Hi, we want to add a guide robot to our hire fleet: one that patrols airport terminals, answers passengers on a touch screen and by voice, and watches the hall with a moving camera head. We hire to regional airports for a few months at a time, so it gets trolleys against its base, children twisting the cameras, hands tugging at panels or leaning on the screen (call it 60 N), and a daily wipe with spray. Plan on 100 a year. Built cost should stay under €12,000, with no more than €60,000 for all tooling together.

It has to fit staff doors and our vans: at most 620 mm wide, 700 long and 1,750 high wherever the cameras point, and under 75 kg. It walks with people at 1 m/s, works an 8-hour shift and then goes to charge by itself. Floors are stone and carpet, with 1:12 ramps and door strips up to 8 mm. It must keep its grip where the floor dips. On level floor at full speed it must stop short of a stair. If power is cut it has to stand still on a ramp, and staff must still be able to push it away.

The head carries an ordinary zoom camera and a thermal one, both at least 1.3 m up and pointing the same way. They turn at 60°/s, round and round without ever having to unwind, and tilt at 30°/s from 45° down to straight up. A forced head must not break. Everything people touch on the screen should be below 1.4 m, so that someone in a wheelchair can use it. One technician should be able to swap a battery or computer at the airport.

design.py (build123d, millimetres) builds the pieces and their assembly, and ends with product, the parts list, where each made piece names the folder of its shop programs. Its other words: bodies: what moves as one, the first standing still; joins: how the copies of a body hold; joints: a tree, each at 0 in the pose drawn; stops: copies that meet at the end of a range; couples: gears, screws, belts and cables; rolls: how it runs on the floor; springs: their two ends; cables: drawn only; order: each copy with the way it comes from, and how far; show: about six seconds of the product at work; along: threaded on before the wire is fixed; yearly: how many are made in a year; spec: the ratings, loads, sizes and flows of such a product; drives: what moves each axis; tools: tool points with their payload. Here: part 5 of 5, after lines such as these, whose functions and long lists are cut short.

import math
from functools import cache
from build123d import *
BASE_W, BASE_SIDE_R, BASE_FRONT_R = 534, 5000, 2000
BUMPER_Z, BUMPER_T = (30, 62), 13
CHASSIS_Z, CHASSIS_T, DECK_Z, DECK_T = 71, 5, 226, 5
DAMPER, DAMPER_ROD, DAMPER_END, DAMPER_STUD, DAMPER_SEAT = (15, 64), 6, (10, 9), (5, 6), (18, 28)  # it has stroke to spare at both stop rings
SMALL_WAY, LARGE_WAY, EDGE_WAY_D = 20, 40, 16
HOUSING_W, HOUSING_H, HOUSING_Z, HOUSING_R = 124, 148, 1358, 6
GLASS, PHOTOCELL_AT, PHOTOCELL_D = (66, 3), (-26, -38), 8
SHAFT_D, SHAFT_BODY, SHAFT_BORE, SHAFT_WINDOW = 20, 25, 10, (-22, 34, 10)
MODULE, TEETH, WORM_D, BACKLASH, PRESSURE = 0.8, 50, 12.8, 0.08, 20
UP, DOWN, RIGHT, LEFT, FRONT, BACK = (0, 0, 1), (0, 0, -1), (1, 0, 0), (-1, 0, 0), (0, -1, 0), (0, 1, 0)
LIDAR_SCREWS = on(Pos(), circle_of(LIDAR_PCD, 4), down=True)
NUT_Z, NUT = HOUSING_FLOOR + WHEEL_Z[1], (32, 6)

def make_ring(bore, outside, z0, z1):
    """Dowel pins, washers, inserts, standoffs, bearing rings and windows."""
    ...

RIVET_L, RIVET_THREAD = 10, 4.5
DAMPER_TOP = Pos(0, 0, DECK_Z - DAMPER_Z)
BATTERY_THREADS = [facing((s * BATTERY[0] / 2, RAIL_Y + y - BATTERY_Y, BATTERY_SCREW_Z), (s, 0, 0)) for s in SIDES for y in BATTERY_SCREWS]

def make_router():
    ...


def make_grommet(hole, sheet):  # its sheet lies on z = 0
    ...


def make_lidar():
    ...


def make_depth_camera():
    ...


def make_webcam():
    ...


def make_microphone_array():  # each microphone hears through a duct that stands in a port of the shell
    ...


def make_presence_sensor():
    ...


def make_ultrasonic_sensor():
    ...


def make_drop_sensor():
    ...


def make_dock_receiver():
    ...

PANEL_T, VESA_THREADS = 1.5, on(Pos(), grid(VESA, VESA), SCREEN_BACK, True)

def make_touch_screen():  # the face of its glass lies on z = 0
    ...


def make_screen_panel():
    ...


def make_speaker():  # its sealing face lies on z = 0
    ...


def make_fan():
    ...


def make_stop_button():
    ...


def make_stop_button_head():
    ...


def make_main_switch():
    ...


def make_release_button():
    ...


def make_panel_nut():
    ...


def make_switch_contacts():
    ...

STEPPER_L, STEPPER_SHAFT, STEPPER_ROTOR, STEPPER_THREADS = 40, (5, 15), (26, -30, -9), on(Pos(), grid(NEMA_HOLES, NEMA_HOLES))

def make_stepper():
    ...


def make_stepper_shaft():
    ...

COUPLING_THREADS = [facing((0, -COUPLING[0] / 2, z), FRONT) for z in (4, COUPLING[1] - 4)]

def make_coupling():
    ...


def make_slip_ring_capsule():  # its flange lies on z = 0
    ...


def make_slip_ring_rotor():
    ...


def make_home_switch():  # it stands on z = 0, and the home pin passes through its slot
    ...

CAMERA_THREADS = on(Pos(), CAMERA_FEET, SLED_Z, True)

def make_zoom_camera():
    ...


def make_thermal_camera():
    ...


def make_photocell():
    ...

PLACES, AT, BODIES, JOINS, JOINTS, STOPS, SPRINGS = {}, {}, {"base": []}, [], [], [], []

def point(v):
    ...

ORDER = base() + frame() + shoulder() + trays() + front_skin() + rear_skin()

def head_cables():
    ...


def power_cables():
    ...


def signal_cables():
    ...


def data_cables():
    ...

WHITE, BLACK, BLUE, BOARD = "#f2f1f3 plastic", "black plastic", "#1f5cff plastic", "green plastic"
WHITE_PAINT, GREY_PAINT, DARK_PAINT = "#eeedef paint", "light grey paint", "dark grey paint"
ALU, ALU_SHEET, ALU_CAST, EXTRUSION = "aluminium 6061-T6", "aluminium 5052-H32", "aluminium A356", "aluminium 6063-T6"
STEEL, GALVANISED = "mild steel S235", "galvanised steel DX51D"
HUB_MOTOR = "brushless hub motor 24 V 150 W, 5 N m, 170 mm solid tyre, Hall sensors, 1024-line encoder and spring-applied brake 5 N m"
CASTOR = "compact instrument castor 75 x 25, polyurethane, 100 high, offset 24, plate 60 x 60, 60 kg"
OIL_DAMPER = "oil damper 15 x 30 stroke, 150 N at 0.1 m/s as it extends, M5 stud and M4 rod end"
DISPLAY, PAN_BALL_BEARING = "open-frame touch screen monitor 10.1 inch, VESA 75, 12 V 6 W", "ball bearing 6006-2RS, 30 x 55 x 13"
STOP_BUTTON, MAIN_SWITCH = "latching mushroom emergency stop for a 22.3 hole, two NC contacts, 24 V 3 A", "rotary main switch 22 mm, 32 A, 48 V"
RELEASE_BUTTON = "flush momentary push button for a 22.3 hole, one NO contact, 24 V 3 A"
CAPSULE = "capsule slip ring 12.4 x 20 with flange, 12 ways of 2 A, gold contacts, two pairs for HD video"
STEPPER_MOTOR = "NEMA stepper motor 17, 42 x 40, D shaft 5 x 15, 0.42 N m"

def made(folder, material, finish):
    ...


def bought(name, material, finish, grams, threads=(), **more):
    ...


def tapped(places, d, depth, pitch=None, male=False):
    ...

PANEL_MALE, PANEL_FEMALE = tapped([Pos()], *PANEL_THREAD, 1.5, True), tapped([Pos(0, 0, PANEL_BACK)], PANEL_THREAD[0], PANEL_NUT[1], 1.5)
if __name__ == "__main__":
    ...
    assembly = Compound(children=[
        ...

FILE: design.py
        *[at * make_router() for at in PLACES["Router"]],  # Router
        *[at * make_grommet(EDGE_WAY_D, CHASSIS_T) for at in PLACES["Chassis grommet"]],  # Chassis grommet
        *[at * make_grommet(SMALL_WAY, DECK_T) for at in PLACES["Small grommet"]],  # Small grommet
        *[at * make_grommet(LARGE_WAY, DECK_T) for at in PLACES["Large grommet"]],  # Large grommet
        *[at * make_lidar() for at in PLACES["Lidar"]],  # Lidar
        *[at * make_depth_camera() for at in PLACES["Depth camera"]],  # Depth camera
        *[at * make_webcam() for at in PLACES["Webcam"]],  # Webcam
        *[at * make_microphone_array() for at in PLACES["Microphone array"]],  # Microphone array
        *[at * make_presence_sensor() for at in PLACES["Presence sensor"]],  # Presence sensor
        *[at * make_ultrasonic_sensor() for at in PLACES["Ultrasonic sensor"]],  # Ultrasonic sensor
        *[at * make_drop_sensor() for at in PLACES["Drop sensor"]],  # Drop sensor
        *[at * make_dock_receiver() for at in PLACES["Dock receiver"]],  # Dock receiver
        *[at * make_touch_screen() for at in PLACES["Touch screen"]],  # Touch screen
        *[at * make_screen_panel() for at in PLACES["Screen panel"]],  # Screen panel
        *[at * make_speaker() for at in PLACES["Speaker"]],  # Speaker
        *[at * make_fan() for at in PLACES["Fan"]],  # Fan
        *[at * make_stop_button() for at in PLACES["Stop button"]],  # Stop button
        *[at * make_stop_button_head() for at in PLACES["Stop button head"]],  # Stop button head
        *[at * make_panel_nut() for at in PLACES["Stop button nut"]],  # Stop button nut
        *[at * make_switch_contacts() for at in PLACES["Stop button contacts"]],  # Stop button contacts
        *[at * make_main_switch() for at in PLACES["Main switch"]],  # Main switch
        *[at * make_panel_nut() for at in PLACES["Main switch nut"]],  # Main switch nut
        *[at * make_switch_contacts() for at in PLACES["Main switch contacts"]],  # Main switch contacts
        *[at * make_release_button() for at in PLACES["Brake release button"]],  # Brake release button
        *[at * make_panel_nut() for at in PLACES["Brake release button nut"]],  # Brake release button nut
        *[at * make_switch_contacts() for at in PLACES["Brake release button contacts"]],  # Brake release button contacts
        *[at * make_stepper() for at in PLACES["Stepper"]],  # Stepper
        *[at * make_stepper_shaft() for at in PLACES["Stepper shaft"]],  # Stepper shaft
        *[at * make_coupling() for at in PLACES["Coupling"]],  # Coupling
        *[at * make_slip_ring_capsule() for at in PLACES["Slip ring capsule"]],  # Slip ring capsule
        *[at * make_slip_ring_rotor() for at in PLACES["Slip ring rotor"]],  # Slip ring rotor
        *[at * make_home_switch() for at in PLACES["Home switch"]],  # Home switch
        *[at * make_zoom_camera() for at in PLACES["Zoom camera"]],  # Zoom camera
        *[at * make_thermal_camera() for at in PLACES["Thermal camera"]],  # Thermal camera
        *[at * make_ring(0, GLASS[0], 0, GLASS[1]) for at in PLACES["Camera window"]],  # Camera window
        *[at * make_ring(0, GLASS[0], 0, GLASS[1]) for at in PLACES["Thermal window"]],  # Thermal window
        *[at * make_photocell() for at in PLACES["Photocell"]],  # Photocell
    ])

product = {
    "name": "Airport patrol guide robot",
    "yearly": 100,
    "pieces": {
        "Front shell": made("front_shell", "ABS", WHITE),
        "Rear shell": made("rear_shell", "ABS", WHITE),
        "Front base cover": made("front_base_cover", "ABS", WHITE),
        "Rear base cover": made("rear_base_cover", "ABS", WHITE),
        "Shoulder cap": made("shoulder_cap", "ABS", WHITE),
        "Service door": made("service_door", "ABS", WHITE),
        "Torso block": made("torso_block", "ABS", WHITE),
        "Base block": made("base_block", "ABS", WHITE),
        "Seam strip": made("seam_strip", "PA12", WHITE),
        "Shell boss": made("shell_boss", "ABS", WHITE),
        "Depth camera cradle": made("depth_camera_cradle", "ABS", WHITE),
        "Presence sensor cradle": made("presence_sensor_cradle", "ABS", WHITE),
        "Webcam cradle": made("webcam_cradle", "ABS", WHITE),
        "Microphone cradle": made("microphone_cradle", "ABS", WHITE),
        "Middle sonar bezel": made("middle_sonar_bezel", "PA12", BLACK),
        "Corner sonar bezel": made("corner_sonar_bezel", "PA12", BLACK),
        "Light ring": made("light_ring", "acrylic", BLUE),
        "Ring disc": made("ring_disc", "acrylic", "#140a8c plastic"),
        "Ring holder": made("ring_holder", "PA12", WHITE),
        "Right side light": made("right_side_light", "PC", BLUE),
        "Left side light": made("left_side_light", "PC", BLUE),
        "Side light face": made("side_light_face", "acrylic", BLACK),
        "Side light tape": made("side_light_tape", "foam", "black foam"),
        "Contact block": made("contact_block", "PA12", BLACK),
        "Charging contact": made("charging_contact", "copper", "nickel"),
        "Contact sleeve": made("contact_sleeve", "brass C360", "brass"),
        "Screen gasket": made("screen_gasket", "foam", "black foam"),
        "Switch plate": made("switch_plate", ALU_SHEET, "aluminium"),
        "Screen bracket": made("screen_bracket", ALU_SHEET, "aluminium"),
        "Screen mount": made("screen_mount", "ABS", WHITE),
        "Chassis plate": made("chassis_plate", STEEL, DARK_PAINT),
        "Bumper band": made("bumper_band", STEEL, DARK_PAINT),
        "Castor bridge": made("castor_bridge", STEEL, DARK_PAINT),
        "Deck": made("deck", ALU_SHEET, GREY_PAINT),
        "Deck spacer": made("deck_spacer", ALU, "aluminium"),
        "Guide post": made("guide_post", "hardened shaft steel", "ground steel"),
        "Spring guide": made("spring_guide", ALU, "aluminium"),
        "Stop ring": made("stop_ring", "rubber NBR", "black rubber"),
        "Suspension spring": made("suspension_spring", "spring steel", "zinc steel"),
        "Wheel carrier": made("wheel_carrier", ALU, "aluminium"),
        "Axle cap": made("axle_cap", STEEL, "zinc steel"),
        "Battery rail": made("battery_rail", GALVANISED, "zinc steel"),
        "Cover bracket": made("cover_bracket", STEEL, DARK_PAINT),
        "Lidar bracket": made("lidar_bracket", ALU_SHEET, "black paint"),
        "Drop sensor bracket": made("drop_sensor_bracket", GALVANISED, "zinc steel"),
        "Speaker baffle": made("speaker_baffle", ALU_SHEET, "aluminium"),
        "Front upright": made("front_upright", STEEL, DARK_PAINT),
        "Rear upright": made("rear_upright", STEEL, DARK_PAINT),
        "Side rung": made("side_rung", STEEL, DARK_PAINT),
        "Cross rung": made("cross_rung", STEEL, DARK_PAINT),
        "Foot bar": made("foot_bar", STEEL, DARK_PAINT),
        "Top bar": made("top_bar", STEEL, DARK_PAINT),
        "Shell tab": made("shell_tab", STEEL, DARK_PAINT),
        "Lower tray": made("lower_tray", ALU_SHEET, "aluminium"),
        "Upper tray": made("upper_tray", ALU_SHEET, "aluminium"),
        "Head plate": made("head_plate", ALU_SHEET, "aluminium"),
        "Plinth": made("plinth", ALU_CAST, "black paint"),
        "Neck": made("neck", ALU_CAST, WHITE_PAINT),
        "Slip ring bracket": made("slip_ring_bracket", GALVANISED, "zinc steel"),
        "Slip ring bush": made("slip_ring_bush", "rubber NBR", "black rubber"),
        "Pan spindle": made("pan_spindle", "steel C45", "steel"),
        "Pan hub": made("pan_hub", ALU, "aluminium"),
        "Inner spacer": made("inner_spacer", "steel C45", "steel"),
        "Outer spacer": made("outer_spacer", "steel C45", "steel"),
        "Wheel sleeve": made("wheel_sleeve", "steel C45", "steel"),
        "Clutch hub": made("clutch_hub", "steel C45", "steel"),
        "Worm": made("worm", "case-hardening steel 16MnCr5", "steel"),
        "Worm mount": made("worm_mount", ALU, "aluminium"),
        "Worm cap": made("worm_cap", STEEL, "zinc steel"),
        "Tilt shaft": made("tilt_shaft", "stainless steel 303", "stainless steel"),
        "Bearing cartridge": made("bearing_cartridge", ALU, WHITE_PAINT),
        "Pod flange": made("pod_flange", ALU, WHITE_PAINT),
        "Head housing": made("head_housing", EXTRUSION, WHITE_PAINT),
        "Head gasket": made("head_gasket", "rubber EPDM", "light grey rubber"),
        "Front head cover": made("front_head_cover", ALU_SHEET, WHITE_PAINT),
        "Rear head cover": made("rear_head_cover", ALU_SHEET, WHITE_PAINT),
        "Pod body": made("pod_body", EXTRUSION, WHITE_PAINT),
        "Camera pod face": made("camera_pod_face", ALU, WHITE_PAINT),
        "Thermal pod face": made("thermal_pod_face", ALU, WHITE_PAINT),
        "Pod back": made("pod_back", ALU, WHITE_PAINT),
        "Pod gasket": made("pod_gasket", "rubber EPDM", "light grey rubber"),
        "Camera sled": made("camera_sled", ALU_SHEET, "aluminium"),
        "Cable bush": made("cable_bush", "PA12", BLACK),
        "Power board": made("power_board", "FR4", BOARD),
        "Control board": made("control_board", "FR4", BOARD),
        "Head board": made("head_board", "FR4", BOARD),
        "Side light board": made("side_light_board", "FR4", BOARD),
        "Ring light board": made("ring_light_board", "FR4", BOARD),
        "Patch lock screw M3x6": {"bought": "ISO4762 M3x6"},
        "Cap screw M3x8": {"bought": "ISO4762 M3x8"},
        "Cap screw M3x12": {"bought": "ISO4762 M3x12"},
        "Patch lock screw M4x6": {"bought": "ISO4762 M4x6"},
        "Cap screw M4x8": {"bought": "ISO4762 M4x8"},
        "Cap screw M4x10": {"bought": "ISO4762 M4x10"},
        "Cap screw M4x12": {"bought": "ISO4762 M4x12"},
        "Cap screw M4x20": {"bought": "ISO4762 M4x20"},
        "Cap screw M5x16": {"bought": "ISO4762 M5x16"},
        "Cap screw M5x22": {"bought": "ISO4762 M5x22"},
        "Cap screw M6x12": {"bought": "ISO4762 M6x12"},
        "Cap screw M6x16": {"bought": "ISO4762 M6x16"},
        "Cap screw M6x25": {"bought": "ISO4762 M6x25"},
        "Cap screw M6x50": {"bought": "ISO4762 M6x50"},
        "Cap screw M8x20": {"bought": "ISO4762 M8x20"},
        "Button screw M4x10": {"bought": "ISO7380 M4x10"},
        "Button screw M4x12": {"bought": "ISO7380 M4x12"},
        "Button screw M4x16": {"bought": "ISO7380 M4x16"},
        "Button screw M6x10": {"bought": "ISO7380 M6x10"},
        "Countersunk screw M3x8": {"bought": "ISO10642 M3x8"},
        "Countersunk screw M3x10": {"bought": "ISO10642 M3x10", "finish": WHITE_PAINT},
        "Countersunk screw M3x12": {"bought": "ISO10642 M3x12", "finish": WHITE_PAINT},
        "Countersunk screw M4x12": {"bought": "ISO10642 M4x12", "finish": WHITE_PAINT},
        "Tapping screw 2.2x6.5": {"bought": "TAPPING 2.2x6.5"},
        "Tapping screw 2.9x9.5": {"bought": "TAPPING 2.9x9.5"},
        "Tapping screw 2.9x13": {"bought": "TAPPING 2.9x13"},
        "Tapping screw 4.2x9.5": {"bought": "TAPPING 4.2x9.5"},
        "Set screw M3x4": {"bought": "ISO4026 M3x4"},
        "Set screw M4x10": {"bought": "ISO4026 M4x10"},
        "Dowel pin 3x12": {"bought": "ISO2338 3x12"},
        "Dowel pin 3x20": {"bought": "ISO2338 3x20"},
        "Spring washer M4": {"bought": "DIN137 M4"},
        "E-clip": {"bought": "DIN6799 10"},
        "Nylon insert nut M4": {"bought": "ISO10511 M4"},
        "Clinch nut M3": {"bought": "CLINCH M3"},
        "Clinch nut M4": {"bought": "CLINCH M4"},
        "Clinch nut M6": {"bought": "CLINCH M6"},
        "Clinch standoff": {"bought": "STANDOFF M3x12"},
        "Threaded insert": {"bought": "INSERT M4x8"},
        "Bearing 696 inner ring": {"bought": "BEARING 696"},
        "Bearing 696 outer ring": {"bought": "BEARING 696"},
        "Bearing 6004 inner ring": {"bought": "BEARING 6004"},
        "Bearing 6004 outer ring": {"bought": "BEARING 6004"},
        "Bearing 6006 inner ring": bought(PAN_BALL_BEARING, "steel", "steel", 40),
        "Bearing 6006 outer ring": bought(PAN_BALL_BEARING, "steel", "steel", 76),
        "Rivet nut": bought("blind rivet nut M4, flat head, sheet 0.5-3, steel", "zinc steel", "zinc steel", 1.4, tapped([Pos(0, 0, RIVET_THREAD - RIVET_L)], 4, RIVET_THREAD)),
        "Cable tie": bought("nylon cable tie 4.8 x 200 with a screw eye, closed round a 42 mm loom", "pa66", "white plastic", 1.5),
        "Stop pin 3x10": bought("hardened dowel pin 3 m6 x 10, steel, ISO 8734", "hardened steel, 60 HRC", "ground steel", 0.55),
        "Worm shim": bought("shim ring 10 x 16 x 0.5, steel, DIN 988", "steel", "steel", 0.48),
        "Wave spring": bought("wave spring washer for bearing 6004, 41.6 x 35 x 0.5, 75 N", "spring steel", "bright steel", 1.6, flexible=True),
        "Lock nut": bought("slotted lock nut KM4, M20 x 1, self-locking", "steel", "blackened steel", 19, tapped([Pos(0, 0, NUT[1])], SHAFT_D, NUT[1], 1)),
        "Circlip": bought("internal circlip DIN 472 55 x 2", "spring steel", "blackened steel", 8.3, flexible=True),
        "Wheel circlip": bought("shaft circlip DIN 471 30 x 1.5, groove 28.6 x 1.6", "spring steel", "blackened steel", 3.2, flexible=True),
        "Tolerance ring": bought("tolerance ring 30 x 32 x 6.5, strip 0.3, for a slip torque of 5 N m", "stainless spring steel", "stainless steel", 1.6),
        "Worm wheel": bought("worm wheel, module 0.8, 50 teeth, right hand, face 8, bore 32 H7, CuSn12", "phosphor bronze", "bronze", 34),
        "Key": bought("parallel key DIN 6885-3 A 6 x 4 x 14, low form", "steel", "steel", 2.4),
        "Pan seal": bought("rotary shaft seal 90 x 110 x 12, type A, nbr", "rubber", "black rubber", 83),
        "Tilt seal": bought("rotary shaft seal 20 x 35 x 7, type A, nbr", "rubber", "black rubber", 9),
        "Linear ball bush": bought("linear ball bush 12 x 21 x 30, standard, 410 N", "bearing steel", "ground steel", 32),
        "Damper": bought(OIL_DAMPER, "steel", "black paint", 55, tapped([Pos()], *DAMPER_STUD, male=True)),
        "Damper rod": bought(OIL_DAMPER, "steel", "chrome", 14, tapped([DAMPER_TOP], 4, 8)),
        "Hub motor stator": bought(HUB_MOTOR, "steel", "steel", 1650),
        "Hub motor brake": bought(HUB_MOTOR, "steel", "zinc steel", 750),
        "Hub motor rotor": bought(HUB_MOTOR, "aluminium", "black paint", 1500),
        "Tyre": bought(HUB_MOTOR, "rubber", "black rubber", 480),
        "Castor plate": bought(CASTOR, "zinc steel", "zinc steel", 95),
        "Castor fork": bought(CASTOR, "zinc steel", "zinc steel", 135),
        "Castor wheel": bought(CASTOR, "polyurethane", "dark grey plastic", 95),
        "Battery": bought("lithium iron phosphate battery pack 25.6 V 40 Ah, with protection board (BMS), thermistor and RS485 charge gauge", "steel", "dark blue paint", 10000, tapped(BATTERY_THREADS, 6, 12)),
        "Safety edge": bought("safety edge 32 x 13, EPDM, self-adhesive, 8k2 end resistor", "rubber", "black rubber", 260),
        "Motor driver": bought("dual hub motor servo driver 24 V, 2 x 15 A, RS485, forward and reverse limit inputs", "aluminium", "black paint", 420),
        "Converter 12 V": bought("potted DC converter 24 V to 12 V 10 A", "aluminium", "aluminium", 220),
        "Converter 5 V": bought("potted DC converter 24 V to 5 V 5 A", "aluminium", "aluminium", 200),
        "Reserve battery": bought("lithium iron phosphate reserve battery 25.6 V 0.6 Ah, eight 14500 cells with protection board (BMS), boxed", "aluminium", "dark blue paint", 260),
        "Navigation computer": bought("fanless box computer 12 V 18 W, with inertial sensor", "aluminium", "dark grey paint", 950),
        "Amplifier": bought("audio amplifier 12 V, 2 x 5 W", "aluminium", "black paint", 90),
        "Screen computer": bought("Android box computer 5 V 7 W", "aluminium", "black paint", 380),
        "Video recorder": bought("digital video recorder, analogue HD inputs and Ethernet, 12 V 5 W", "aluminium", "dark grey paint", 450),
        "Router": bought("Wi-Fi and 4G router with two rod antennas, 12 V 3 W", "aluminium", "grey paint", 230),
        "Chassis grommet": bought("cable grommet for a 16 mm hole in 5 mm plate", "rubber", "black rubber", 1.4),

        "Small grommet": bought("cable grommet for a 20 mm hole in 5 mm plate", "rubber", "black rubber", 2),
        "Large grommet": bought("cable grommet for a 40 mm hole in 5 mm plate", "rubber", "black rubber", 4),
        "Lidar": bought("2D lidar scanner, 360 degrees, 25 m, 5 V 2 W", "PC", BLACK, 190, tapped(LIDAR_SCREWS, 3, 6)),
        "Depth camera": bought("depth camera, USB, 5 V 2 W", "aluminium", "black paint", 70),
        "Webcam": bought("camera module, USB, 5 V 0.7 W", "ABS", BLACK, 12),
        "Microphone array": bought("linear array of four microphones, USB, 5 V 0.5 W", "ABS", BLACK, 25),
        "Presence sensor": bought("infrared presence sensor 5 V 0.2 W", "ABS", "#3a28b4 plastic", 30),
        "Ultrasonic sensor": bought("ultrasonic range sensor, RS485, 5 V 0.1 W", "ABS", BLACK, 18),
        "Drop sensor": bought("infrared time-of-flight drop sensor, range 2 m, 100 readings a second, switching output, 5 V 0.1 W", "ABS", BLACK, 10),
        "Dock receiver": bought("infrared docking beacon sensor, two eyes, 5 V 0.05 W", "ABS", BLACK, 9),
        "Touch screen": bought(DISPLAY, "aluminium", "black paint", 830, tapped(VESA_THREADS, 4, 8)),
        "Screen panel": bought(DISPLAY, "glass", "#1478ff plastic", 110),
        "Speaker": bought("loudspeaker 2.5 inch in a closed box, with face gasket, 4 ohm, 5 W", "ABS", BLACK, 190),
        "Fan": bought("axial fan 80 x 80 x 25, 12 V 1.5 W, 64 m3/h", "pbt, glass-filled", BLACK, 74),
        "Stop button": bought(STOP_BUTTON, "pa6", "yellow plastic", 14, PANEL_MALE),
        "Stop button head": bought(STOP_BUTTON, "pa6", "red plastic", 14),
        "Stop button nut": bought(STOP_BUTTON, "pa6", "grey plastic", 4, PANEL_FEMALE),
        "Stop button contacts": bought(STOP_BUTTON, "pa6", "grey plastic", 28),
        "Main switch": bought(MAIN_SWITCH, "pa6", BLACK, 22, PANEL_MALE),
        "Main switch nut": bought(MAIN_SWITCH, "pa6", "grey plastic", 4, PANEL_FEMALE),
        "Main switch contacts": bought(MAIN_SWITCH, "pa6", "grey plastic", 55),
        "Brake release button": bought(RELEASE_BUTTON, "pa6", "blue plastic", 14, PANEL_MALE),
        "Brake release button nut": bought(RELEASE_BUTTON, "pa6", "grey plastic", 3, PANEL_FEMALE),
        "Brake release button contacts": bought(RELEASE_BUTTON, "pa6", "grey plastic", 19),
        "Stepper": bought(STEPPER_MOTOR, "laminated steel", "black paint", 200, tapped(STEPPER_THREADS, 3, 4.5)),
        "Stepper shaft": bought(STEPPER_MOTOR, "steel", "ground steel", 80),
        "Coupling": bought("flexible shaft coupling 14 x 17, bores 5 and 6, two set screws", "aluminium", "aluminium", 6, tapped(COUPLING_THREADS, 3, 4)),
        "Slip ring capsule": bought(CAPSULE, "PC", BLACK, 8),
        "Slip ring rotor": bought(CAPSULE, "PC", BLACK, 4),
        "Home switch": bought("slotted optical home switch, 3.3 to 5 V", "PC", BLACK, 3),
        "Zoom camera": bought("zoom camera block, 20 x, RS485 control, 12 V 4 W", "aluminium", "black paint", 280, tapped(CAMERA_THREADS, 3, 5)),
        "Thermal camera": bought("thermal camera core with 25 mm lens, RS485 control, 12 V 2 W", "aluminium", "black paint", 240, tapped(CAMERA_THREADS, 3, 5)),
        "Camera window": bought("glass window 66 x 3, coated", "glass", "#0c0c10 plastic", 26),
        "Thermal window": bought("germanium window 66 x 3, coated", "glass", "#a88c55 plastic", 55),
        "Photocell": bought("day and night photocell, 8 mm", "PC", BLACK, 1),
    },
    "bodies": BODIES,
    "joins": JOINS,
    "joints": JOINTS,
    "stops": STOPS,
    "springs": SPRINGS,
    "couples": [
        {"follows": "pan worm", "drive": "pan", "ratio": TEETH, "between": ["Worm-1", "Worm wheel-1"]},
        {"follows": "tilt worm", "drive": "tilt", "ratio": -TEETH, "between": ["Worm-2", "Worm wheel-2"]},
    ],
    "rolls": {"along": list(FRONT), "wheels": [["right wheel", "Tyre-1"], ["left wheel", "Tyre-2"], *[[f"castor {k} wheel", f"Castor wheel-{k}"] for k in range(1, 5)]]},
    "drives": [
        {"joint": "right wheel", "by": ["Hub motor stator-1", "Hub motor rotor-1"], "rated": 5, "peak": 12, "speed": 672, "brake": True},
        {"joint": "left wheel", "by": ["Hub motor stator-2", "Hub motor rotor-2"], "rated": 5, "peak": 12, "speed": 672, "brake": True},
        {"joint": "pan", "by": ["Stepper-1", "Stepper shaft-1"], "rated": 2, "peak": 4, "speed": 60},
        {"joint": "tilt", "by": ["Stepper-2", "Stepper shaft-2"], "rated": 2, "peak": 4, "speed": 30},
    ],
    "tools": [{"on": "Camera window-1", "at": point(AT["Camera window-1"].position), "payload_kg": 0}],
    # Rails
    #   25.6 V, 30 A: battery > 30 A fuse > main switch, on the power board (7 mm cables, 2 x 4 mm2, XT60).
    #   Stop line 25.6 V, 0.1 A: one contact of the stop button feeds the coils of two channels, K1 with K3 and K2 with K4. Each channel has its own
    #     comparators, optocoupler and transistor, and drops without software when a safety edge is pressed or cut, when a front drop sensor loses
    #     the floor, or when the button's second contact opens. After the button, the robot waits for a restart at the screen.
    #   Motor rail 25.6 V, 24 A at peak: K1 and K2 in series > motor driver, 2 x 15 A. K1 closes first, and charges the driver through 22 ohm across K2.
    #   Brakes 25.6 V, 2 x 0.35 A: 1.5 A fuse > K3 and K4 in series, so they hold whenever the motor rail is cut. To push the robot, the release button
    #     is held: pack and reserve battery feed it through a fuse and a diode each, ahead of the main switch. The pack charges the reserve
    #     battery through another diode and 47 ohm.
    #     Before each start the control board tries each channel alone: a welded contact shows as a voltage between K1 and K2, on the rail or on the brakes.
    #   12 V, 10 A: 10 A fuse > converter > control board > navigation computer; by resetting fuses of 2.6 A recorder, router and screen,
    #     2 A head, 1.5 A amplifier, 1.1 A fans and lights.
    #   5 V, 5 A: 10 A fuse > converter > screen computer, lidar. The control board makes its own 5 V, 1 A for the small sensors.
    #   Charge 29.2 V, 6 A: contacts > 10 A fuse > diode > battery. The control board reads the contacts' voltage, and the pack's gauge by RS485.
    # Drives, sensors and their cables
    #   Hub motors, 12 A at peak, with Hall sensors and encoders: motor driver, one 6 mm cable each; RS485 from the control board.
    #     Its ramps are set to 1.5 m/s2 and its braking to the brakes' 5 N m a wheel, at which the castors stay down, on a 1:12 ramp too.
    #     Within 0.5 m of what lidar, depth cameras or sonars see, and in reverse, it creeps at 0.03 m/s, to stop within a safety edge's stroke.
    #     Down ramps the map holds it to 0.7 m/s.
    #     To back off, the controller opens the driver's limit input toward the obstacle. That alone mutes the guards at that end, for about 20 s:
    #     from a stair it backs up to 0.47 m, or 16 s, before the front drop sensors see the floor again.
    #   Pan and tilt steppers, 1.5 A a phase, and their home switches: head board. It has 12 V, RS485 and the run line by one cable
    #     up the pan spindle and 7 ways of the slip ring (two of 2 A for each pole); the stop button's second contact opens the run line, which puts both stepper drivers to sleep.
    #     The worms hold the head, so the steppers carry current only while it moves.
    #   Zoom and thermal camera, 12 V, RS485 and video: head board, through the tilt shaft; the video goes by 4 ways of the slip ring
    #     and the spindle's second cable to the recorder. The rotor's leads get their plug housings below the neck; the cameras' plugs, 7 x 2.8, pass the tilt shaft.
    #   Ultrasonic sensors (two RS485 chains), drop sensors, safety edges, presence sensor, dock receiver, fans, lights: control board, a socket each.
    #   Lidar, depth cameras: navigation computer. Screen, webcam, microphones, amplifier and its speakers: screen computer.
    "cables": power_cables() + signal_cables() + data_cables() + head_cables(),
    "order": ORDER,
    "show": [
        {"light": True, "move": {"roll": 600}, "seconds": 1.5},
        {"move": {"pan": 120, "tilt": 45}, "seconds": 2},
        {"move": {"pan": 270, "tilt": -30}, "seconds": 2.5},
        {"move": {"pan": 360, "tilt": 0, "roll": 0}, "seconds": 1.5},
    ],
    "spec": {
        "size": [BASE_W + 2 * BUMPER_T, None, HOUSING_Z + HOUSING_H],
        "grams": 68500,
        "volts": 25.6,
        "watts": 110,  # the mean on patrol: electronics 66, brakes and relays 20, traction and steppers 24; the pack gives 920 Wh to its reserve
        "run_hours": 8,
    },
}
